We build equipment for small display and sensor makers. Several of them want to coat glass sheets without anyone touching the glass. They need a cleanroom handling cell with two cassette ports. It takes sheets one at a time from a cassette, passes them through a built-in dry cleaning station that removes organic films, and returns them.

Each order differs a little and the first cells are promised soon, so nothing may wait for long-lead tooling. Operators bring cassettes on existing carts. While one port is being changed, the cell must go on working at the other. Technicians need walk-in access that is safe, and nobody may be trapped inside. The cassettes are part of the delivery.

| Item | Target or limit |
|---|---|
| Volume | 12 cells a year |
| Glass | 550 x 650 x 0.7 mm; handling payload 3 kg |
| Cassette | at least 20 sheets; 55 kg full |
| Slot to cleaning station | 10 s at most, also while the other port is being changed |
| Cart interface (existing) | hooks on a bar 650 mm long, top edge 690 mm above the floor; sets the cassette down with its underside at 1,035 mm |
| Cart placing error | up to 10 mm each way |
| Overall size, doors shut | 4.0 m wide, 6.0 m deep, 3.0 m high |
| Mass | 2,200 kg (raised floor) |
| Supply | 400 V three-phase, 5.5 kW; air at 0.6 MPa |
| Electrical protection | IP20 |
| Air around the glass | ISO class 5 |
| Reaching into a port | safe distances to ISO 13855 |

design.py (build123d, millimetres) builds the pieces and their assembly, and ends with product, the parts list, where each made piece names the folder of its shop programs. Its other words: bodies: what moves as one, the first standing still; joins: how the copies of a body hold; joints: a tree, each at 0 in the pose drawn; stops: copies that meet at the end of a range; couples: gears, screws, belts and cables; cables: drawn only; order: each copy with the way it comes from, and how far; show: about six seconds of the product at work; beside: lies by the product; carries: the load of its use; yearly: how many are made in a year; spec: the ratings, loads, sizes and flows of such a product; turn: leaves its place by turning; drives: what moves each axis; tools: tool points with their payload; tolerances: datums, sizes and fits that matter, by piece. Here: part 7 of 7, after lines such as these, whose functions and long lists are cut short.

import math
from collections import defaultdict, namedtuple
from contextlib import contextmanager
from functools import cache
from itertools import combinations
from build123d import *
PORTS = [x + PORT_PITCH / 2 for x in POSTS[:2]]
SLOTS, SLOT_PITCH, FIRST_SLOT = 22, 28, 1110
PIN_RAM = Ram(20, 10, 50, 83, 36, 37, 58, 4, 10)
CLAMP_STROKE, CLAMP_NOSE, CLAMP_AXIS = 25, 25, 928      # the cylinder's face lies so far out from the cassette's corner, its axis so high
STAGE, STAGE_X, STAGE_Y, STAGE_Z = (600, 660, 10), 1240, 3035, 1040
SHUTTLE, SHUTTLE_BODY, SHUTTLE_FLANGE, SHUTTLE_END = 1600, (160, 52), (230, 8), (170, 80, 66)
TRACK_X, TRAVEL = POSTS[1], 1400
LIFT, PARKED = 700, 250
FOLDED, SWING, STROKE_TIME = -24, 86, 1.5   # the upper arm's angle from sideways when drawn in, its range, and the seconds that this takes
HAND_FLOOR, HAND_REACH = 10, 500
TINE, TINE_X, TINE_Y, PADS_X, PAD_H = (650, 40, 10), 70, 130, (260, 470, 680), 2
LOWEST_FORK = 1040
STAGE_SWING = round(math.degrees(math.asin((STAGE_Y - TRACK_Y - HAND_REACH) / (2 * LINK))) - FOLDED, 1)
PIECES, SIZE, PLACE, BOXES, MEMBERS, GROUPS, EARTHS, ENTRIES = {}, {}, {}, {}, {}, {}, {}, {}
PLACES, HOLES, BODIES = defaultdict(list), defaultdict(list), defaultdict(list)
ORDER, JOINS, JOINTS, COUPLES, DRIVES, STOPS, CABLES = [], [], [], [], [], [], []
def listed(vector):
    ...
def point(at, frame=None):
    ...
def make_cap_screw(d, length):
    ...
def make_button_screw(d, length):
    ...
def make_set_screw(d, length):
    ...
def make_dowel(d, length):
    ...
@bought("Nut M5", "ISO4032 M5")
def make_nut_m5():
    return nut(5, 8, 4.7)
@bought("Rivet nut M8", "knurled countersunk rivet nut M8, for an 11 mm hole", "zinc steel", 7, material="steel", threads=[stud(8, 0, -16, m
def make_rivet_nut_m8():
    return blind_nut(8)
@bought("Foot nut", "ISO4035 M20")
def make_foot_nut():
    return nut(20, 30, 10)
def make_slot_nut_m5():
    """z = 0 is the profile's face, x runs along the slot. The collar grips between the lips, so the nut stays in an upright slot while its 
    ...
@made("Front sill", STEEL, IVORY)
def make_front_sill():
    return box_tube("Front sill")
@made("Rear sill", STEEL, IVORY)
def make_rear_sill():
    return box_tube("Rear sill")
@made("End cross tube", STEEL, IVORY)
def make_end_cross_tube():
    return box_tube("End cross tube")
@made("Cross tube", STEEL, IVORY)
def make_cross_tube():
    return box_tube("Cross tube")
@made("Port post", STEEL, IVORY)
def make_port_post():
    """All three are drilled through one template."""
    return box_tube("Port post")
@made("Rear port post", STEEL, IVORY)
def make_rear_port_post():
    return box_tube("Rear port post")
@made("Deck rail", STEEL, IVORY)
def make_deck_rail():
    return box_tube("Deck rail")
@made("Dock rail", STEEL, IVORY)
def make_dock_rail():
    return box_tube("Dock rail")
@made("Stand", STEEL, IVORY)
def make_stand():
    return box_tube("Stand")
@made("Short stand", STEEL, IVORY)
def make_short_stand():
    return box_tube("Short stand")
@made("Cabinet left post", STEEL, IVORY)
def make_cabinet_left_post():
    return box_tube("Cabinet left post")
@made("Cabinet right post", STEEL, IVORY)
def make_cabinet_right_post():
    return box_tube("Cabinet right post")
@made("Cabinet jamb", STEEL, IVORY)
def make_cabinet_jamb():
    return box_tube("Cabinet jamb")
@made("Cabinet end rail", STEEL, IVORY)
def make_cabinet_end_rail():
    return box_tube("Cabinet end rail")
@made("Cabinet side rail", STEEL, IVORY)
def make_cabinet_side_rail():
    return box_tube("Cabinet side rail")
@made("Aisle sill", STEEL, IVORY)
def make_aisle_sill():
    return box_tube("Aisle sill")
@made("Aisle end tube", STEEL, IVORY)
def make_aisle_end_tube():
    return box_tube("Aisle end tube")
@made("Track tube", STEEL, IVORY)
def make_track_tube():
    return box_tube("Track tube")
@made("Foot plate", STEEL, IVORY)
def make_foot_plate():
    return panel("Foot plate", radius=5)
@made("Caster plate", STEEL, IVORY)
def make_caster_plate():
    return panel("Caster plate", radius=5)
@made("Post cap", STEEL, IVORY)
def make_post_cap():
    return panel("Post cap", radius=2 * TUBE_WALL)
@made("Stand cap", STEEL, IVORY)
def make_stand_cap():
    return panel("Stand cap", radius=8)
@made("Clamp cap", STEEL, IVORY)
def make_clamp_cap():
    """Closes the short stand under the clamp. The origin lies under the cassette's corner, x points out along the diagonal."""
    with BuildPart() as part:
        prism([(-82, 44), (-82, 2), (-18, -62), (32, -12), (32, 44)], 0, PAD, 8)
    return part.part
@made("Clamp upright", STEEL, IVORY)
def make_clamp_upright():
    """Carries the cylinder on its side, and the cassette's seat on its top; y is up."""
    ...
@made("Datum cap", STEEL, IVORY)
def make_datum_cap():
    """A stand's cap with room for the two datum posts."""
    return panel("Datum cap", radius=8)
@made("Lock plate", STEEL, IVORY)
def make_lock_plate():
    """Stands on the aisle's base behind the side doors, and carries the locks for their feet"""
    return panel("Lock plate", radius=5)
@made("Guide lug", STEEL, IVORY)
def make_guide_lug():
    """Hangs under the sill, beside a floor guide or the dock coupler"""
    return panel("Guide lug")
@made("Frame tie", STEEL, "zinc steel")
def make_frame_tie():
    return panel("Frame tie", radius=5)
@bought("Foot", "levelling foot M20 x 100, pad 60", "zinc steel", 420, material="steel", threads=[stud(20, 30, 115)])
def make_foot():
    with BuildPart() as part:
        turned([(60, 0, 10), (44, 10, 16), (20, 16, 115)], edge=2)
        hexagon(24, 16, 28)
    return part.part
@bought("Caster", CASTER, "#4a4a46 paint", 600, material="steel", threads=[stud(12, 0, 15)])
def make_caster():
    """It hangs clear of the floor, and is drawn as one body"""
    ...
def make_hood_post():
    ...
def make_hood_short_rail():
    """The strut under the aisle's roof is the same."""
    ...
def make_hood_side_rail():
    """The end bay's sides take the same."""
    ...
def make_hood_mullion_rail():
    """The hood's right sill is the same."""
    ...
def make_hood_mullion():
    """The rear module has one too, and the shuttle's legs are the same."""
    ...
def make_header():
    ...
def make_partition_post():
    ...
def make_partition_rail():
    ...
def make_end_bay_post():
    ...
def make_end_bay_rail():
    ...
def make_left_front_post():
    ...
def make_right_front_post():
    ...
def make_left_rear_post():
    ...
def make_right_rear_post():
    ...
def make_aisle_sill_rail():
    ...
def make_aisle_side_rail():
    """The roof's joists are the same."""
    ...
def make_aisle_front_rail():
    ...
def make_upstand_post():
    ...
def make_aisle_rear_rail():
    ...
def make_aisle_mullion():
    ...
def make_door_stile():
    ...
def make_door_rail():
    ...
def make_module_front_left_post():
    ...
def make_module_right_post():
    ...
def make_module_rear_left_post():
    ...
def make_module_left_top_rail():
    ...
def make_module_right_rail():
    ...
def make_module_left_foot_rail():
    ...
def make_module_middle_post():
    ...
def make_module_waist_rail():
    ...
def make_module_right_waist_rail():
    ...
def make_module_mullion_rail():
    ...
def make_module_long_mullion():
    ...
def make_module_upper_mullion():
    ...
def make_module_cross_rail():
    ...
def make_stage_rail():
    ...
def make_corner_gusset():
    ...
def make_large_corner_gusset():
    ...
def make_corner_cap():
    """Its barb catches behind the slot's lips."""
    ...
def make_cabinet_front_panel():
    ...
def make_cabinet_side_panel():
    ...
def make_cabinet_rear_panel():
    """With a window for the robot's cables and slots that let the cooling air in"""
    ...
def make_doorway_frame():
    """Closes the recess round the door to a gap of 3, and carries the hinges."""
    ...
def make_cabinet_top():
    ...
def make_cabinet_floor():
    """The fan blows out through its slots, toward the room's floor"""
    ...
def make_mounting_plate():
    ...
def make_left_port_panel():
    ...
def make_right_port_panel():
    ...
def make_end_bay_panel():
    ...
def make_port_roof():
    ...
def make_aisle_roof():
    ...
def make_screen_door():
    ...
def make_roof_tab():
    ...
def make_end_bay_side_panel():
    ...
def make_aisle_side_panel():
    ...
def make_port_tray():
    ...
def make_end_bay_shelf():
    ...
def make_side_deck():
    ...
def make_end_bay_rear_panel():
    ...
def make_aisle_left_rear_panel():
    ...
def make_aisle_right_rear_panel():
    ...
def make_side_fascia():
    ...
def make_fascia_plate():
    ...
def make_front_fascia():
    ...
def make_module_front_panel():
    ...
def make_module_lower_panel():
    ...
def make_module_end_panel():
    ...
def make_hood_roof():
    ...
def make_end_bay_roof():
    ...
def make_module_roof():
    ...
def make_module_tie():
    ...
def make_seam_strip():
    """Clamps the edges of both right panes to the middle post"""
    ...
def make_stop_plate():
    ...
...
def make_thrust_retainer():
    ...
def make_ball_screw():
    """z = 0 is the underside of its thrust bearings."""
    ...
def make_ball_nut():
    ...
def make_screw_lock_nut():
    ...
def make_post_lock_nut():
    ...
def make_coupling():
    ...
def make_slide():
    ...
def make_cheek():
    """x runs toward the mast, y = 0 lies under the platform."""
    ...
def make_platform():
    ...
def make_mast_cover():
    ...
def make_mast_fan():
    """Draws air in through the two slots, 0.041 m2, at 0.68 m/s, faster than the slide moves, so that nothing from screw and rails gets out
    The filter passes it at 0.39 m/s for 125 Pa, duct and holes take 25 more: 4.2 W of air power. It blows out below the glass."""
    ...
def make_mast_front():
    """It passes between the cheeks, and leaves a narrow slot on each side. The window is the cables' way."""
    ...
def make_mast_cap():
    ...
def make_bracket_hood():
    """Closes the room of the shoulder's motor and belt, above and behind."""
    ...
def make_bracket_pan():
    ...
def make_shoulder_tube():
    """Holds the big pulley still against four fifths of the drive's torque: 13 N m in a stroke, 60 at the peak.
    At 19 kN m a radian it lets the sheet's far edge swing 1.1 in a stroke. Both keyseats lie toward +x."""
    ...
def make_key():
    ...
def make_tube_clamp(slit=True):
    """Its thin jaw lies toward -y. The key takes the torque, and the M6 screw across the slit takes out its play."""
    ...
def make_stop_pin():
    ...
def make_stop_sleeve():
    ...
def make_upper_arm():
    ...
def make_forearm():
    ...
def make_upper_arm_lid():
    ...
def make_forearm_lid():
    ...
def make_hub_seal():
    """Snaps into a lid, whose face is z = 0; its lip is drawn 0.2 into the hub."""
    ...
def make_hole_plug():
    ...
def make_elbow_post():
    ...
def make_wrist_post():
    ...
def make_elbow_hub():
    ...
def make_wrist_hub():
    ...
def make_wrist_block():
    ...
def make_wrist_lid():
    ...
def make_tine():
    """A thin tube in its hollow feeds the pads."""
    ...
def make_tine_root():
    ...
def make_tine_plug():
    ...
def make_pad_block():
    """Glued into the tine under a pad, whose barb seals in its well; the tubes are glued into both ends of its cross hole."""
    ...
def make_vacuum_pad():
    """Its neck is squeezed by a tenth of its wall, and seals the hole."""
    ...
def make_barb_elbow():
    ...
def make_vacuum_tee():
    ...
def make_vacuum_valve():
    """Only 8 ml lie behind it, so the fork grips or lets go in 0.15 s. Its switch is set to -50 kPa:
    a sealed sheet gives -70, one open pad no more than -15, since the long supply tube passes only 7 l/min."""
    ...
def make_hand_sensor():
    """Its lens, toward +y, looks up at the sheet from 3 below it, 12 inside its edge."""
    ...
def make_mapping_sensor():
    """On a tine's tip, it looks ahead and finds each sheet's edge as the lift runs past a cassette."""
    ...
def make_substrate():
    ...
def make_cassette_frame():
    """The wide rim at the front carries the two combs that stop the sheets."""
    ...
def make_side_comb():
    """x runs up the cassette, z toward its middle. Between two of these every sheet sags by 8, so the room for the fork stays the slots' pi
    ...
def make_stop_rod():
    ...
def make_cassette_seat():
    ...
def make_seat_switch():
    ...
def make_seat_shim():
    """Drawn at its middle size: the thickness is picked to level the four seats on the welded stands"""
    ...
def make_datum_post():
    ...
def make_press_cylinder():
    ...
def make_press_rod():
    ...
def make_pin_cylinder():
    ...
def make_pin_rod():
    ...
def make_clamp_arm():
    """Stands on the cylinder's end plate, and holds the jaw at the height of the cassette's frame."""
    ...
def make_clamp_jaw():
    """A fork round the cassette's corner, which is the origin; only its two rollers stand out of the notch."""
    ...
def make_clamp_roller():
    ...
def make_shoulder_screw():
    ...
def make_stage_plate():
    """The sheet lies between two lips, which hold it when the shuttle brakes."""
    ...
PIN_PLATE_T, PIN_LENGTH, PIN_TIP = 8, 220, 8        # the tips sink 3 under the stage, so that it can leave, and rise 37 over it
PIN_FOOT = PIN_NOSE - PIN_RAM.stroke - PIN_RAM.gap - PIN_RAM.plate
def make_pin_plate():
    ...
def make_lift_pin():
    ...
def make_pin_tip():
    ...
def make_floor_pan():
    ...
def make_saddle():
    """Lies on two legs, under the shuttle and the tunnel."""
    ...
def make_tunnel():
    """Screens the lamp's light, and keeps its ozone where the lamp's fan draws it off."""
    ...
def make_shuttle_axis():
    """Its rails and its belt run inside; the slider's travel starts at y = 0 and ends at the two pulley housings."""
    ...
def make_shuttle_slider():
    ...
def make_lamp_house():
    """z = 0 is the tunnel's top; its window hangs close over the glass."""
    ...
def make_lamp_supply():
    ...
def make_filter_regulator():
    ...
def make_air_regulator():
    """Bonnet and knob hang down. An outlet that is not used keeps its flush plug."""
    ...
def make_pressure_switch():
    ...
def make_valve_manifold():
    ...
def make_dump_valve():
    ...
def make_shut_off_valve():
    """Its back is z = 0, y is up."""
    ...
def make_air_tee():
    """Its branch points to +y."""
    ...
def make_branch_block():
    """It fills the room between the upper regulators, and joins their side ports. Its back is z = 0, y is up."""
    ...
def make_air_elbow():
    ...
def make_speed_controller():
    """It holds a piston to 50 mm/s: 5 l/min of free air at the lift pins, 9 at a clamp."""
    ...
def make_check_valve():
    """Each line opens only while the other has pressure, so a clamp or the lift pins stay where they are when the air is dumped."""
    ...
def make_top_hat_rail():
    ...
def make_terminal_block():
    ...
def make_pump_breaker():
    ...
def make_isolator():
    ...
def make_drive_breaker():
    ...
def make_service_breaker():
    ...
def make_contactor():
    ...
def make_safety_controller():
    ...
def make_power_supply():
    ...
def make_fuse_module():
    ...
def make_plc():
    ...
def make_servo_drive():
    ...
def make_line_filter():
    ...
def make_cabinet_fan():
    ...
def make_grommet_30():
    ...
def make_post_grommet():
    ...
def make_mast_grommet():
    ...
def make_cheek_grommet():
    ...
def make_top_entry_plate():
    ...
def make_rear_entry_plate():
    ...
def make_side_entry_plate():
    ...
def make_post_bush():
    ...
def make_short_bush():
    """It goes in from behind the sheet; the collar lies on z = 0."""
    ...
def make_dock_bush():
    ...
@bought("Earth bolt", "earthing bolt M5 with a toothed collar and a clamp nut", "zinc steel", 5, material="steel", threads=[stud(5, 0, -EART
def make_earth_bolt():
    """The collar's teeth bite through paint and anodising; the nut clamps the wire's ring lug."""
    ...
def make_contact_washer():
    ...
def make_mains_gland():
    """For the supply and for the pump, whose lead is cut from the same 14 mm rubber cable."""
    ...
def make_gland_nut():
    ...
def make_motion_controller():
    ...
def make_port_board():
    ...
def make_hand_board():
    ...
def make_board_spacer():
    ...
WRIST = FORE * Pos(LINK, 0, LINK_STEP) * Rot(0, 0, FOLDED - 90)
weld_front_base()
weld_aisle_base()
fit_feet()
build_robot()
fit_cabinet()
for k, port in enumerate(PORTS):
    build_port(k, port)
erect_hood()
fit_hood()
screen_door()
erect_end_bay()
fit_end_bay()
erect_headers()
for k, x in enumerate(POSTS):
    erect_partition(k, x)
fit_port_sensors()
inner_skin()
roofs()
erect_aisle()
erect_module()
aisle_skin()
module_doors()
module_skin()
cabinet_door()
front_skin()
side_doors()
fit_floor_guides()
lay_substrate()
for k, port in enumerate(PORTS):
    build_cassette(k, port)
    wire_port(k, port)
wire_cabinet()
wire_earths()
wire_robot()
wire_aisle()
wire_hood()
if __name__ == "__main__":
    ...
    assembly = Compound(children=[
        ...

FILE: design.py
        PLACE["Turn circular spline-1"] * make_turn_circular_spline(),  # Turn circular spline-1
        PLACE["Turn wave generator-1"] * make_turn_wave_generator(),  # Turn wave generator-1
        *[at * make_turn_input_bearing_inner() for at in PLACES["Turn input bearing inner"]],  # Turn input bearing inner
        *[at * make_turn_input_bearing_outer() for at in PLACES["Turn input bearing outer"]],  # Turn input bearing outer
        PLACE["Turn ring inner-1"] * make_turn_ring_inner(),  # Turn ring inner-1
        PLACE["Turn ring outer-1"] * make_turn_ring_outer(),  # Turn ring outer-1
        PLACE["Turn wave spring-1"] * make_turn_wave_spring(),  # Turn wave spring-1
        PLACE["Turn hub-1"] * make_turn_hub(),  # Turn hub-1
        PLACE["Turn input pulley-1"] * make_turn_input_pulley(),  # Turn input pulley-1
        *[at * make_motor_belt() for at in PLACES["Motor belt"]],  # Motor belt
        *[at * make_drive_spacer() for at in PLACES["Drive spacer"]],  # Drive spacer
        *[at * make_drive_plate() for at in PLACES["Drive plate"]],  # Drive plate
        PLACE["Turn motor-1"] * make_turn_motor(),  # Turn motor-1
        PLACE["Turn rotor-1"] * make_turn_rotor(),  # Turn rotor-1
        *[at * make_motor_pulley() for at in PLACES["Motor pulley"]],  # Motor pulley
        PLACE["Cable sleeve-1"] * make_cable_sleeve(),  # Cable sleeve-1
        PLACE["Hatch cover-1"] * make_hatch_cover(),  # Hatch cover-1
        *[at * make_end_block() for at in PLACES["End block"]],  # End block
        *[at * make_shock_absorber() for at in PLACES["Shock absorber"]],  # Shock absorber
        *[at * make_buffer() for at in PLACES["Buffer"]],  # Buffer
        *[at * make_limit_switch() for at in PLACES["Limit switch"]],  # Limit switch
        PLACE["Rack cover-1"] * make_rack_cover(),  # Rack cover-1
        PLACE["Turntable-1"] * make_turntable(),  # Turntable-1
        PLACE["Stop block-1"] * make_stop_block(),  # Stop block-1
        PLACE["Spiral drum-1"] * make_spiral_drum(),  # Spiral drum-1
        PLACE["Spiral clamp-1"] * make_spiral_clamp(),  # Spiral clamp-1
        *[at * make_loop_clamp() for at in PLACES["Loop clamp"]],  # Loop clamp
        PLACE["Spiral casing-1"] * make_spiral_casing(),  # Spiral casing-1
        PLACE["Spiral lid-1"] * make_spiral_lid(),  # Spiral lid-1
        PLACE["Mast-1"] * make_mast(),  # Mast-1
        *[at * make_mast_rail() for at in PLACES["Mast rail"]],  # Mast rail
        *[at * make_mast_block() for at in PLACES["Mast block"]],  # Mast block
        PLACE["Ball screw-1"] * make_ball_screw(),  # Ball screw-1
        PLACE["Ball nut-1"] * make_ball_nut(),  # Ball nut-1
        PLACE["Nut block-1"] * make_nut_block(),  # Nut block-1
        PLACE["Thrust block-1"] * make_thrust_block(),  # Thrust block-1
        *[at * make_thrust_bearing_inner() for at in PLACES["Thrust bearing inner"]],  # Thrust bearing inner
        *[at * make_thrust_bearing_outer() for at in PLACES["Thrust bearing outer"]],  # Thrust bearing outer
        PLACE["Thrust retainer-1"] * make_thrust_retainer(),  # Thrust retainer-1
        PLACE["Screw lock nut-1"] * make_screw_lock_nut(),  # Screw lock nut-1
        PLACE["Coupling-1"] * make_coupling(),  # Coupling-1
        PLACE["Steady bearing inner-1"] * make_steady_bearing_inner(),  # Steady bearing inner-1
        PLACE["Steady bearing outer-1"] * make_steady_bearing_outer(),  # Steady bearing outer-1
        PLACE["Steady block-1"] * make_steady_block(),  # Steady block-1
        PLACE["Motor mount-1"] * make_motor_mount(),  # Motor mount-1
        PLACE["Lift motor-1"] * make_lift_motor(),  # Lift motor-1
        PLACE["Lift rotor-1"] * make_lift_rotor(),  # Lift rotor-1
        PLACE["Slide-1"] * make_slide(),  # Slide-1
        PLACE["Mast cap-1"] * make_mast_cap(),  # Mast cap-1
        PLACE["Mast front-1"] * make_mast_front(),  # Mast front-1
        PLACE["Mast grommet-1"] * make_mast_grommet(),  # Mast grommet-1
        PLACE["Bulkhead-1"] * make_bulkhead(),  # Bulkhead-1
        *[at * make_cheek() for at in PLACES["Cheek"]],  # Cheek
        PLACE["Platform-1"] * make_platform(),  # Platform-1
        PLACE["Shoulder housing-1"] * make_shoulder_housing(),  # Shoulder housing-1
        PLACE["Shoulder flexspline-1"] * make_shoulder_flexspline(),  # Shoulder flexspline-1
        PLACE["Shoulder circular spline-1"] * make_shoulder_circular_spline(),  # Shoulder circular spline-1
        PLACE["Shoulder wave generator-1"] * make_shoulder_wave_generator(),  # Shoulder wave generator-1
        *[at * make_shoulder_input_bearing_inner() for at in PLACES["Shoulder input bearing inner"]],  # Shoulder input bearing inner
        *[at * make_shoulder_input_bearing_outer() for at in PLACES["Shoulder input bearing outer"]],  # Shoulder input bearing outer
        PLACE["Shoulder ring inner-1"] * make_shoulder_ring_inner(),  # Shoulder ring inner-1
        PLACE["Shoulder ring outer-1"] * make_shoulder_ring_outer(),  # Shoulder ring outer-1
        PLACE["Shoulder wave spring-1"] * make_shoulder_wave_spring(),  # Shoulder wave spring-1
        PLACE["Shoulder hub-1"] * make_shoulder_hub(),  # Shoulder hub-1
        PLACE["Shoulder input pulley-1"] * make_shoulder_input_pulley(),  # Shoulder input pulley-1
        PLACE["Shoulder motor-1"] * make_shoulder_motor(),  # Shoulder motor-1
        PLACE["Shoulder rotor-1"] * make_shoulder_rotor(),  # Shoulder rotor-1
        *[at * make_thin_bearing_inner() for at in PLACES["Thin bearing inner"]],  # Thin bearing inner
        *[at * make_thin_bearing_outer() for at in PLACES["Thin bearing outer"]],  # Thin bearing outer
        *[at * make_stop_pin() for at in PLACES["Stop pin"]],  # Stop pin
        PLACE["Cheek grommet-1"] * make_cheek_grommet(),  # Cheek grommet-1
        PLACE["Bracket hood-1"] * make_bracket_hood(),  # Bracket hood-1
        PLACE["Mast cover-1"] * make_mast_cover(),  # Mast cover-1
        PLACE["Mast fan-1"] * make_mast_fan(),  # Mast fan-1
        PLACE["Upper arm-1"] * make_upper_arm(),  # Upper arm-1
        PLACE["Stop sleeve-1"] * make_stop_sleeve(),  # Stop sleeve-1
        PLACE["Shoulder tube-1"] * make_shoulder_tube(),  # Shoulder tube-1
        *[at * make_key() for at in PLACES["Key"]],  # Key
        PLACE["Shoulder pulley-1"] * make_shoulder_pulley(),  # Shoulder pulley-1
        PLACE["Elbow post-1"] * make_elbow_post(),  # Elbow post-1
        *[at * make_post_bush() for at in PLACES["Post bush"]],  # Post bush
        *[at * make_elbow_bearing_inner() for at in PLACES["Elbow bearing inner"]],  # Elbow bearing inner
        *[at * make_elbow_bearing_outer() for at in PLACES["Elbow bearing outer"]],  # Elbow bearing outer
        PLACE["Upper belt-1"] * make_upper_belt(),  # Upper belt-1

        PLACE["Elbow hub-1"] * make_elbow_hub(),  # Elbow hub-1
        *[at * make_post_lock_nut() for at in PLACES["Post lock nut"]],  # Post lock nut
        PLACE["Heavy idler stud-1"] * make_heavy_idler_stud(),  # Heavy idler stud-1
        PLACE["Heavy idler roller-1"] * make_heavy_idler_roller(),  # Heavy idler roller-1
        PLACE["Upper arm lid-1"] * make_upper_arm_lid(),  # Upper arm lid-1
        *[at * make_hub_seal() for at in PLACES["Hub seal"]],  # Hub seal
        PLACE["Forearm-1"] * make_forearm(),  # Forearm-1
        PLACE["Forearm pulley-1"] * make_forearm_pulley(),  # Forearm pulley-1
        *[at * make_hole_plug() for at in PLACES["Hole plug"]],  # Hole plug
        PLACE["Wrist post-1"] * make_wrist_post(),  # Wrist post-1
        PLACE["Wrist hub-1"] * make_wrist_hub(),  # Wrist hub-1
        PLACE["Forearm belt-1"] * make_forearm_belt(),  # Forearm belt-1
        PLACE["Idler stud-1"] * make_idler_stud(),  # Idler stud-1
        PLACE["Idler roller-1"] * make_idler_roller(),  # Idler roller-1
        PLACE["Forearm lid-1"] * make_forearm_lid(),  # Forearm lid-1
        PLACE["Wrist block-1"] * make_wrist_block(),  # Wrist block-1
        *[at * make_tine() for at in PLACES["Tine"]],  # Tine
        *[at * make_tine_root() for at in PLACES["Tine root"]],  # Tine root
        *[at * make_pad_block() for at in PLACES["Pad block"]],  # Pad block
        *[at * make_tine_plug() for at in PLACES["Tine plug"]],  # Tine plug
        *[at * make_mapping_sensor() for at in PLACES["Mapping sensor"]],  # Mapping sensor
        *[at * make_vacuum_pad() for at in PLACES["Vacuum pad"]],  # Vacuum pad
        *[at * make_barb_elbow() for at in PLACES["Barb elbow"]],  # Barb elbow
        *[at * make_hand_sensor() for at in PLACES["Hand sensor"]],  # Hand sensor
        *[at * make_board_spacer() for at in PLACES["Board spacer"]],  # Board spacer
        PLACE["Hand board-1"] * make_hand_board(),  # Hand board-1
        PLACE["Vacuum valve-1"] * make_vacuum_valve(),  # Vacuum valve-1
        PLACE["Vacuum tee-1"] * make_vacuum_tee(),  # Vacuum tee-1
        PLACE["Wrist lid-1"] * make_wrist_lid(),  # Wrist lid-1
        PLACE["Tube clamp-1"] * make_tube_clamp(),  # Tube clamp-1
        PLACE["Bracket pan-1"] * make_bracket_pan(),  # Bracket pan-1
        PLACE["Doorway frame-1"] * make_doorway_frame(),  # Doorway frame-1
        PLACE["Cabinet floor-1"] * make_cabinet_floor(),  # Cabinet floor-1
        PLACE["Cabinet fan-1"] * make_cabinet_fan(),  # Cabinet fan-1
        *[at * make_mains_gland() for at in PLACES["Mains gland"]],  # Mains gland
        *[at * make_gland_nut() for at in PLACES["Gland nut"]],  # Gland nut
        PLACE["Mounting plate-1"] * make_mounting_plate(),  # Mounting plate-1
        PLACE["Top-hat rail-1"] * make_top_hat_rail(),  # Top-hat rail-1
        PLACE["Side entry plate-1"] * make_side_entry_plate(),  # Side entry plate-1
        *[at * make_servo_drive() for at in PLACES["Servo drive"]],  # Servo drive
        PLACE["Line filter-1"] * make_line_filter(),  # Line filter-1
        PLACE["Terminal block-1"] * make_terminal_block(),  # Terminal block-1
        PLACE["Pump breaker-1"] * make_pump_breaker(),  # Pump breaker-1
        PLACE["Isolator-1"] * make_isolator(),  # Isolator-1
        PLACE["Drive breaker-1"] * make_drive_breaker(),  # Drive breaker-1
        PLACE["Service breaker-1"] * make_service_breaker(),  # Service breaker-1
        *[at * make_contactor() for at in PLACES["Contactor"]],  # Contactor
        PLACE["Safety controller-1"] * make_safety_controller(),  # Safety controller-1
        PLACE["Power supply-1"] * make_power_supply(),  # Power supply-1
        PLACE["Fuse module-1"] * make_fuse_module(),  # Fuse module-1
        PLACE["PLC-1"] * make_plc(),  # PLC-1
        *[at * make_port_tray() for at in PLACES["Port tray"]],  # Port tray
        *[at * make_valve_manifold() for at in PLACES["Valve manifold"]],  # Valve manifold
        *[at * make_dump_valve() for at in PLACES["Dump valve"]],  # Dump valve
        *[at * make_port_board() for at in PLACES["Port board"]],  # Port board
        *[at * make_port_deck() for at in PLACES["Port deck"]],  # Port deck
        *[at * make_side_deck() for at in PLACES["Side deck"]],  # Side deck
        *[at * make_grommet_30() for at in PLACES["Grommet 30"]],  # Grommet 30
        *[at * make_seat_shim() for at in PLACES["Seat shim"]],  # Seat shim
        *[at * make_cassette_seat() for at in PLACES["Cassette seat"]],  # Cassette seat
        *[at * make_seat_switch() for at in PLACES["Seat switch"]],  # Seat switch
        *[at * make_datum_post() for at in PLACES["Datum post"]],  # Datum post
        *[at * make_press_cylinder() for at in PLACES["Press cylinder"]],  # Press cylinder
        *[at * make_press_rod() for at in PLACES["Press rod"]],  # Press rod
        *[at * make_speed_controller() for at in PLACES["Speed controller"]],  # Speed controller
        *[at * make_clamp_arm() for at in PLACES["Clamp arm"]],  # Clamp arm
        *[at * make_clamp_jaw() for at in PLACES["Clamp jaw"]],  # Clamp jaw
        *[at * make_clamp_roller() for at in PLACES["Clamp roller"]],  # Clamp roller
        *[at * make_shoulder_screw() for at in PLACES["Shoulder screw"]],  # Shoulder screw
        PLACE["Cabinet top-1"] * make_cabinet_top(),  # Cabinet top-1
        PLACE["Top entry plate-1"] * make_top_entry_plate(),  # Top entry plate-1
        *[at * make_hood_post() for at in PLACES["Hood post"]],  # Hood post
        *[at * make_hood_short_rail() for at in PLACES["Hood short rail"]],  # Hood short rail
        *[at * make_corner_gusset() for at in PLACES["Corner gusset"]],  # Corner gusset
        *[at * make_slot_nut_m5() for at in PLACES["Slot nut M5"]],  # Slot nut M5
        *[at * make_hood_mullion_rail() for at in PLACES["Hood mullion rail"]],  # Hood mullion rail
        *[at * make_hood_mullion() for at in PLACES["Hood mullion"]],  # Hood mullion
        *[at * make_hood_side_rail() for at in PLACES["Hood side rail"]],  # Hood side rail
        *[at * make_large_corner_gusset() for at in PLACES["Large corner gusset"]],  # Large corner gusset
        *[at * make_door_catch() for at in PLACES["Door catch"]],  # Door catch
        PLACE["Air tray-1"] * make_air_tray(),  # Air tray-1
        PLACE["Filter regulator-1"] * make_filter_regulator(),  # Filter regulator-1
        *[at * make_air_regulator() for at in PLACES["Air regulator"]],  # Air regulator
        *[at * make_air_elbow() for at in PLACES["Air elbow"]],  # Air elbow
        *[at * make_pressure_switch() for at in PLACES["Pressure switch"]],  # Pressure switch
        PLACE["Branch block-1"] * make_branch_block(),  # Branch block-1
        PLACE["Air tee-1"] * make_air_tee(),  # Air tee-1
        PLACE["Screen door-1"] * make_screen_door(),  # Screen door-1
        PLACE["Screen case-1"] * make_screen_case(),  # Screen case-1
        PLACE["Screen glass-1"] * make_screen_glass(),  # Screen glass-1
        *[at * make_short_bush() for at in PLACES["Short bush"]],  # Short bush
        *[at * make_stop_shroud() for at in PLACES["Stop shroud"]],  # Stop shroud
        *[at * make_stop_mushroom() for at in PLACES["Stop mushroom"]],  # Stop mushroom
        *[at * make_red_button() for at in PLACES["Red button"]],  # Red button
        *[at * make_button_nut() for at in PLACES["Button nut"]],  # Button nut
        *[at * make_black_button() for at in PLACES["Black button"]],  # Black button
        *[at * make_green_button() for at in PLACES["Green button"]],  # Green button
        *[at * make_catch_plate() for at in PLACES["Catch plate"]],  # Catch plate
        *[at * make_door_knob() for at in PLACES["Door knob"]],  # Door knob
        *[at * make_hinge_flap() for at in PLACES["Hinge flap"]],  # Hinge flap
        *[at * make_hinge_leaf() for at in PLACES["Hinge leaf"]],  # Hinge leaf
        *[at * make_end_bay_post() for at in PLACES["End bay post"]],  # End bay post
        *[at * make_end_bay_rail() for at in PLACES["End bay rail"]],  # End bay rail
        PLACE["End bay shelf-1"] * make_end_bay_shelf(),  # End bay shelf-1
        PLACE["Motion controller-1"] * make_motion_controller(),  # Motion controller-1
        *[at * make_dock_bush() for at in PLACES["Dock bush"]],  # Dock bush
        *[at * make_header() for at in PLACES["Header"]],  # Header
        *[at * make_partition_post() for at in PLACES["Partition post"]],  # Partition post
        *[at * make_partition_rail() for at in PLACES["Partition rail"]],  # Partition rail
        *[at * make_partition_pane() for at in PLACES["Partition pane"]],  # Partition pane
        *[at * make_light_curtain() for at in PLACES["Light curtain"]],  # Light curtain
        *[at * make_ioniser() for at in PLACES["Ioniser"]],  # Ioniser
        PLACE["Hood rear pane-1"] * make_hood_rear_pane(),  # Hood rear pane-1
        PLACE["Cabinet rear panel-1"] * make_cabinet_rear_panel(),  # Cabinet rear panel-1
        PLACE["Rear entry plate-1"] * make_rear_entry_plate(),  # Rear entry plate-1
        PLACE["End bay rear panel-1"] * make_end_bay_rear_panel(),  # End bay rear panel-1
        PLACE["Hood roof-1"] * make_hood_roof(),  # Hood roof-1
        PLACE["End bay roof-1"] * make_end_bay_roof(),  # End bay roof-1
        PLACE["Port roof-1"] * make_port_roof(),  # Port roof-1
        *[at * make_port_filter_unit() for at in PLACES["Port filter unit"]],  # Port filter unit
        PLACE["Left front post-1"] * make_left_front_post(),  # Left front post-1
        PLACE["Left rear post-1"] * make_left_rear_post(),  # Left rear post-1
        *[at * make_aisle_sill_rail() for at in PLACES["Aisle sill rail"]],  # Aisle sill rail
        *[at * make_aisle_side_rail() for at in PLACES["Aisle side rail"]],  # Aisle side rail
        PLACE["Right front post-1"] * make_right_front_post(),  # Right front post-1
        PLACE["Right rear post-1"] * make_right_rear_post(),  # Right rear post-1
        *[at * make_aisle_mullion() for at in PLACES["Aisle mullion"]],  # Aisle mullion
        *[at * make_aisle_rear_rail() for at in PLACES["Aisle rear rail"]],  # Aisle rear rail
        *[at * make_aisle_front_rail() for at in PLACES["Aisle front rail"]],  # Aisle front rail
        PLACE["Upstand post-1"] * make_upstand_post(),  # Upstand post-1
        PLACE["Module front left post-1"] * make_module_front_left_post(),  # Module front left post-1
        PLACE["Module left foot rail-1"] * make_module_left_foot_rail(),  # Module left foot rail-1
        PLACE["Module left top rail-1"] * make_module_left_top_rail(),  # Module left top rail-1
        PLACE["Module rear left post-1"] * make_module_rear_left_post(),  # Module rear left post-1
        *[at * make_module_middle_post() for at in PLACES["Module middle post"]],  # Module middle post
        PLACE["Module upper mullion-1"] * make_module_upper_mullion(),  # Module upper mullion-1
        *[at * make_module_mullion_rail() for at in PLACES["Module mullion rail"]],  # Module mullion rail
        PLACE["Module waist rail-1"] * make_module_waist_rail(),  # Module waist rail-1
        *[at * make_module_long_mullion() for at in PLACES["Module long mullion"]],  # Module long mullion
        PLACE["Module upper pane-1"] * make_module_upper_pane(),  # Module upper pane-1
        *[at * make_module_cross_rail() for at in PLACES["Module cross rail"]],  # Module cross rail
        *[at * make_stage_rail() for at in PLACES["Stage rail"]],  # Stage rail
        *[at * make_module_right_post() for at in PLACES["Module right post"]],  # Module right post
        *[at * make_module_right_rail() for at in PLACES["Module right rail"]],  # Module right rail
        *[at * make_module_right_waist_rail() for at in PLACES["Module right waist rail"]],  # Module right waist rail
        *[at * make_floor_pan() for at in PLACES["Floor pan"]],  # Floor pan
        PLACE["Lamp supply-1"] * make_lamp_supply(),  # Lamp supply-1
        *[at * make_saddle() for at in PLACES["Saddle"]],  # Saddle
        PLACE["Stage plate-1"] * make_stage_plate(),  # Stage plate-1
        PLACE["Tunnel-1"] * make_tunnel(),  # Tunnel-1
        PLACE["Lamp house-1"] * make_lamp_house(),  # Lamp house-1
        PLACE["Pin cylinder-1"] * make_pin_cylinder(),  # Pin cylinder-1
        PLACE["Pin rod-1"] * make_pin_rod(),  # Pin rod-1
        PLACE["Pin plate-1"] * make_pin_plate(),  # Pin plate-1
        *[at * make_lift_pin() for at in PLACES["Lift pin"]],  # Lift pin
        *[at * make_pin_tip() for at in PLACES["Pin tip"]],  # Pin tip
        PLACE["Shuttle axis-1"] * make_shuttle_axis(),  # Shuttle axis-1
        PLACE["Shuttle slider-1"] * make_shuttle_slider(),  # Shuttle slider-1
        *[at * make_check_valve() for at in PLACES["Check valve"]],  # Check valve
        *[at * make_module_prop() for at in PLACES["Module prop"]],  # Module prop
        *[at * make_module_tie() for at in PLACES["Module tie"]],  # Module tie
        *[at * make_aisle_roof() for at in PLACES["Aisle roof"]],  # Aisle roof
        *[at * make_aisle_filter_unit() for at in PLACES["Aisle filter unit"]],  # Aisle filter unit
        *[at * make_front_fascia() for at in PLACES["Front fascia"]],  # Front fascia
        *[at * make_upstand_pane() for at in PLACES["Upstand pane"]],  # Upstand pane
        *[at * make_side_fascia() for at in PLACES["Side fascia"]],  # Side fascia
        *[at * make_fascia_plate() for at in PLACES["Fascia plate"]],  # Fascia plate
        PLACE["Aisle side panel-1"] * make_aisle_side_panel(),  # Aisle side panel-1
        PLACE["Aisle side pane-1"] * make_aisle_side_pane(),  # Aisle side pane-1
        PLACE["Aisle left rear panel-1"] * make_aisle_left_rear_panel(),  # Aisle left rear panel-1
        PLACE["Shut-off valve-1"] * make_shut_off_valve(),  # Shut-off valve-1
        PLACE["Aisle right rear panel-1"] * make_aisle_right_rear_panel(),  # Aisle right rear panel-1
        PLACE["Module lower panel-1"] * make_module_lower_panel(),  # Module lower panel-1
        PLACE["Module front panel-1"] * make_module_front_panel(),  # Module front panel-1
        *[at * make_corner_cap() for at in PLACES["Corner cap"]],  # Corner cap
        *[at * make_module_right_pane() for at in PLACES["Module right pane"]],  # Module right pane
        PLACE["Seam strip-1"] * make_seam_strip(),  # Seam strip-1
        *[at * make_module_roof() for at in PLACES["Module roof"]],  # Module roof
        *[at * make_module_end_panel() for at in PLACES["Module end panel"]],  # Module end panel
        PLACE["Module band cover-1"] * make_module_band_cover(),  # Module band cover-1
        *[at * make_bow_handle() for at in PLACES["Bow handle"]],  # Bow handle
        PLACE["Tower bracket-1"] * make_tower_bracket(),  # Tower bracket-1
        *[at * make_tower_pole() for at in PLACES["Tower pole"]],  # Tower pole
        *[at * make_green_tier() for at in PLACES["Green tier"]],  # Green tier
        *[at * make_amber_tier() for at in PLACES["Amber tier"]],  # Amber tier
        *[at * make_red_tier() for at in PLACES["Red tier"]],  # Red tier
        PLACE["Vacuum pump-1"] * make_vacuum_pump(),  # Vacuum pump-1
        PLACE["Latch keeper-1"] * make_latch_keeper(),  # Latch keeper-1
        PLACE["Cabinet door-1"] * make_cabinet_door(),  # Cabinet door-1
        PLACE["Isolator handle-1"] * make_isolator_handle(),  # Isolator handle-1
        PLACE["Flush latch-1"] * make_flush_latch(),  # Flush latch-1
        PLACE["Latch spindle-1"] * make_latch_spindle(),  # Latch spindle-1
        PLACE["Latch cam-1"] * make_latch_cam(),  # Latch cam-1
        *[at * make_module_lower_door() for at in PLACES["Module lower door"]],  # Module lower door
        *[at * make_module_upper_door() for at in PLACES["Module upper door"]],  # Module upper door
        PLACE["Cabinet side panel-1"] * make_cabinet_side_panel(),  # Cabinet side panel-1
        *[at * make_contact_washer() for at in PLACES["Contact washer"]],  # Contact washer
        PLACE["Cabinet front panel-1"] * make_cabinet_front_panel(),  # Cabinet front panel-1
        PLACE["Document sleeve-1"] * make_document_sleeve(),  # Document sleeve-1
        PLACE["Left port panel-1"] * make_left_port_panel(),  # Left port panel-1
        *[at * make_docking_bar() for at in PLACES["Docking bar"]],  # Docking bar
        *[at * make_cart_sensor() for at in PLACES["Cart sensor"]],  # Cart sensor
        *[at * make_optical_link() for at in PLACES["Optical link"]],  # Optical link
        *[at * make_port_lamp() for at in PLACES["Port lamp"]],  # Port lamp
        PLACE["Right port panel-1"] * make_right_port_panel(),  # Right port panel-1
        *[at * make_post_grommet() for at in PLACES["Post grommet"]],  # Post grommet
        *[at * make_post_fascia() for at in PLACES["Post fascia"]],  # Post fascia
        *[at * make_roof_tab() for at in PLACES["Roof tab"]],  # Roof tab
        PLACE["End bay panel-1"] * make_end_bay_panel(),  # End bay panel-1
        PLACE["Pendant pocket-1"] * make_pendant_pocket(),  # Pendant pocket-1
        PLACE["End bay side panel-1"] * make_end_bay_side_panel(),  # End bay side panel-1
        PLACE["End bay pane-1"] * make_end_bay_pane(),  # End bay pane-1
        PLACE["End bay side pane-1"] * make_end_bay_side_pane(),  # End bay side pane-1
        PLACE["Hood front pane-1"] * make_hood_front_pane(),  # Hood front pane-1
        PLACE["Hood strip pane-1"] * make_hood_strip_pane(),  # Hood strip pane-1
        *[at * make_guard_catch() for at in PLACES["Guard catch"]],  # Guard catch
        *[at * make_guard_bolt() for at in PLACES["Guard bolt"]],  # Guard bolt
        *[at * make_door_stile() for at in PLACES["Door stile"]],  # Door stile
        *[at * make_door_rail() for at in PLACES["Door rail"]],  # Door rail
        *[at * make_lock_tongue() for at in PLACES["Lock tongue"]],  # Lock tongue
        *[at * make_door_panel() for at in PLACES["Door panel"]],  # Door panel
        PLACE["Near door pane-1"] * make_near_door_pane(),  # Near door pane-1
        PLACE["Door handle-1"] * make_door_handle(),  # Door handle-1
        PLACE["Far door pane-1"] * make_far_door_pane(),  # Far door pane-1
        PLACE["Door lock-1"] * make_door_lock(),  # Door lock-1
        PLACE["Door lamp-1"] * make_door_lamp(),  # Door lamp-1
        PLACE["Escape release-1"] * make_escape_release(),  # Escape release-1
        PLACE["Bolt guide-1"] * make_bolt_guide(),  # Bolt guide-1
        PLACE["Stop plate-1"] * make_stop_plate(),  # Stop plate-1
        PLACE["Dock coupler-1"] * make_dock_coupler(),  # Dock coupler-1
        *[at * make_floor_guide() for at in PLACES["Floor guide"]],  # Floor guide
        PLACE["Substrate-1"] * make_substrate(),  # Substrate-1
        *[at * make_cassette_frame() for at in PLACES["Cassette frame"]],  # Cassette frame
        *[at * make_side_comb() for at in PLACES["Side comb"]],  # Side comb
        *[at * make_stop_rod() for at in PLACES["Stop rod"]],  # Stop rod
        *[at * make_set_screw(10, 20) for at in PLACES["Set screw M10x20"]],  # Set screw M10x20
        *[at * make_cap_screw(6, 25) for at in PLACES["Cap screw M6x25"]],  # Cap screw M6x25
        *[at * make_cap_screw(6, 35) for at in PLACES["Cap screw M6x35"]],  # Cap screw M6x35
        *[at * make_dowel(6, 35) for at in PLACES["Dowel 6x35"]],  # Dowel 6x35
        *[at * make_button_screw(5, 12) for at in PLACES["Button screw M5x12"]],  # Button screw M5x12
        *[at * make_button_screw(5, 20) for at in PLACES["Button screw M5x20"]],  # Button screw M5x20
        *[at * make_cap_screw(8, 40) for at in PLACES["Cap screw M8x40"]],  # Cap screw M8x40
        *[at * make_cap_screw(6, 20) for at in PLACES["Cap screw M6x20"]],  # Cap screw M6x20
        *[at * make_set_screw(5, 8) for at in PLACES["Set screw M5x8"]],  # Set screw M5x8
        *[at * make_cap_screw(12, 35) for at in PLACES["Cap screw M12x35"]],  # Cap screw M12x35
        *[at * make_cap_screw(5, 55) for at in PLACES["Cap screw M5x55"]],  # Cap screw M5x55
        *[at * make_cap_screw(5, 20) for at in PLACES["Cap screw M5x20"]],  # Cap screw M5x20
        *[at * make_cap_screw(5, 30) for at in PLACES["Cap screw M5x30"]],  # Cap screw M5x30
        *[at * make_button_screw(4, 10) for at in PLACES["Button screw M4x10"]],  # Button screw M4x10
        *[at * make_cap_screw(8, 55) for at in PLACES["Cap screw M8x55"]],  # Cap screw M8x55
        *[at * make_cap_screw(10, 30) for at in PLACES["Cap screw M10x30"]],  # Cap screw M10x30
        *[at * make_button_screw(4, 16) for at in PLACES["Button screw M4x16"]],  # Button screw M4x16
        *[at * make_cap_screw(4, 12) for at in PLACES["Cap screw M4x12"]],  # Cap screw M4x12
        *[at * make_cap_screw(5, 12) for at in PLACES["Cap screw M5x12"]],  # Cap screw M5x12
        *[at * make_button_screw(6, 25) for at in PLACES["Button screw M6x25"]],  # Button screw M6x25
        *[at * make_cap_screw(4, 25) for at in PLACES["Cap screw M4x25"]],  # Cap screw M4x25
        *[at * make_cap_screw(3, 5) for at in PLACES["Cap screw M3x5"]],  # Cap screw M3x5
        *[at * make_cap_screw(3, 12) for at in PLACES["Cap screw M3x12"]],  # Cap screw M3x12
        *[at * make_button_screw(5, 16) for at in PLACES["Button screw M5x16"]],  # Button screw M5x16
        *[at * make_button_screw(8, 20) for at in PLACES["Button screw M8x20"]],  # Button screw M8x20
    ])

for name, entry in PIECES.items():
    if "bought" in entry and (taps := [h for h in HOLES[name] if h.pitch]):
        entry["threads"] = entry.get("threads", []) + [{"male": False, "d": h.d, "pitch": h.pitch, "from": h.at, "to": listed(Vector(h.at) + Vector(h.way) * h.depth)} for h in taps]

FORK_Z, PINS_UP = LOWEST_FORK + PARKED, PIN_FOOT + PIN_RAM.stroke + PIN_LENGTH + PIN_TIP
product = {
    "name": "Two-port cleanroom substrate handling cell",
    "yearly": 12,
    "pieces": {n: e for n, e in PIECES.items() if PLACES[n]},
    "bodies": dict(BODIES),
    "joins": JOINS,
    "joints": JOINTS,
    "stops": STOPS,
    "couples": COUPLES,
    "drives": DRIVES,
    "tools": [{"on": "Wrist block-1", "at": listed(point((HAND_REACH, 0, HAND_FLOOR + TINE[2] + PAD_H), WRIST)), "payload_kg": 3}],
    # 400 V three-phase with neutral, 16 A, up from the raised floor: gland, terminal block, isolator, three breakers.
    # Earth bar: nineteen wires to the frames, the doors, the cabinet's floor, top and rear, the side decks, the trough and the module's lower panel;
    #   toothed washers earth the cabinet's front and side. Two more wires earth the mast's cover and front from the bulkhead.
    #   Motors, drives, filter units and pump are earthed by their own cables.
    # Drive rail, 16 A: drive breaker, two contactors in series, the lamp's supply, line filter, five 230 V servo drives of 13 A peak, spread over the phases.
    #   Travel 750 W, turn 400 W, lift 750 W, shoulder 200 W, shuttle 400 W: one orange power cable (1.5 mm2, or 0.75 under 750 W) and one green encoder cable each.
    #   The lift's 24 V brake runs in its power cable, from the drive's brake output. A green bus joins the drives and the motion controller.
    #   The encoders count turns with the power off; each axis is zeroed once, against its buffer or stop collar.
    # Service rail, 6 A: power supply and four filter units. Pump rail: the motor protection switch, set to 2.7 A; it stays on at a stop.
    # 24 V, 20 A, 12.2 A drawn, in four fused channels: safety controller with the drives' 24 V; PLC; motion controller; cabinet fan and ionisers.
    #   Safety controller, inputs: both stop buttons, four pairs of light curtains, the four locks at the doors' heads and feet, the door lock, the switches of the module's four doors in series.
    #     Outputs: the drives' safe stop and safe speed, the contactors, four lock bolts, three dump valves.
    #     A stop is category 1: the drives brake at peak torque (0.1 s from full travel speed, 0.13 s at the turn, 0.33 s at the shoulder) and the air is dumped;
    #     after 0.4 s the lift's brake sets, the contactors drop and the bolts may be drawn. If the mains fail, the drives short their windings.
    #     The escape release acts through the door lock's contacts: a stop, after which the bolts at the heads and at the feet are all drawn.
    #     A port's outer curtain dumps that port's air and arms its inner curtain, until the post's green button resets it; the robot works on at the other, behind the partition,
    #     with the turn at 85 deg/s and the shoulder at 50 deg/s.
    #     Safe speed always holds the turn to 120 deg/s, which its buffer can take only while the arm is drawn in.
    #     With the fork in a port, the outer curtain stops the robot. While the fork faces the ports, safe speed holds the shoulder to a ramp,
    #     from 150 deg/s at 10 degrees to 50 deg/s from 80 on. Near full reach it stops in 0.055 s, after 0.015 s for the curtain and 0.015 s for the safety controller and the drive's input;
    #     at full reach the sheet is 180 behind the beams (ISO 13855).
    #   PLC: screen and its buttons, towers, lamps, optical links, three door catches, four limit switches, eight pressure switches, mast fan, the lamp's supply, the three boards.
    #     The shuttle runs only while the lift pins' reed switch says that they are down; the lamp burns only while it runs.
    #   Port boards, 0.3 A of 0.75: valves, reed switches, seat switch, cart sensor and the posts' buttons; their other inputs are spare.
    #   Hand board: two glass edge sensors, two mapping sensors, and the vacuum valve with its switch, which must close before the robot moves a sheet.
    # Air: lockable shut-off valve, main filter regulator, branch block, tee; then, for each port and for the stage, a regulator, a dump valve,
    #   the manifold, a double pilot check valve, and the clamp (0.3 MPa) or the lift pins (0.5 MPa), with a speed controller in each port.
    # Vacuum: pump, shut-off valve on the first manifold, bulkhead, arm, the hand's valve, tee, elbows, tubes in the tines, six pads.
    # Pressure switches in the hood: the supply, each manifold, each clamp, the lift pins, and the vacuum before and behind its shut-off valve.
    "cables": CABLES,
    # Dowel holes get their last pass with the reamer when both pieces are set and screwed down.
    "tolerances": {"together": [["Track bed", "Rack"], ["Carriage", "Pedestal"], ["Carriage", "Striker"], ["Turntable", "Mast"], ["Cheek", "Slide"]]},
    "order": ORDER,
    "beside": ["Vacuum pump-1"],     # 28 kg on its own feet, joined by its hose and cable
    "carries": [{"on": [f"Cassette frame-{k}"], "newtons": round(SLOTS * 6.2)} for k in (1, 3)],     # a full load of glass
    "spec": {"grams": 2000000, "volts": 400, "watts": 5500, "ip": 20},
    "show": [
        {"move": {"travel": PORTS[0] - TRACK_X, "lift": FIRST_SLOT + 16 * SLOT_PITCH + 8 - FORK_Z}, "seconds": 1},
        {"move": {"shoulder": SWING, "shuttle": SHUTTLE / 2}, "seconds": STROKE_TIME},
        {"move": {"shoulder": 0, "shuttle": SHUTTLE}, "seconds": STROKE_TIME},
        {"move": {"travel": STAGE_X - TRACK_X, "turn": -180, "lift": PINS_UP + 4 - FORK_Z, "shuttle": SHUTTLE / 2}, "seconds": 2.4},
        {"move": {"shoulder": STAGE_SWING, "shuttle": 0}, "seconds": STROKE_TIME},
        {"move": {"lift pins": PIN_RAM.stroke, "clamp 2": CLAMP_STROKE, **{j["name"]: j["range"][1] for j in JOINTS if j["name"].endswith("bolt")}}, "seconds": 1},
        {"move": {"near door": 100, "far door": 100, "cabinet latch": 90}, "seconds": 0.8},
    ],
}
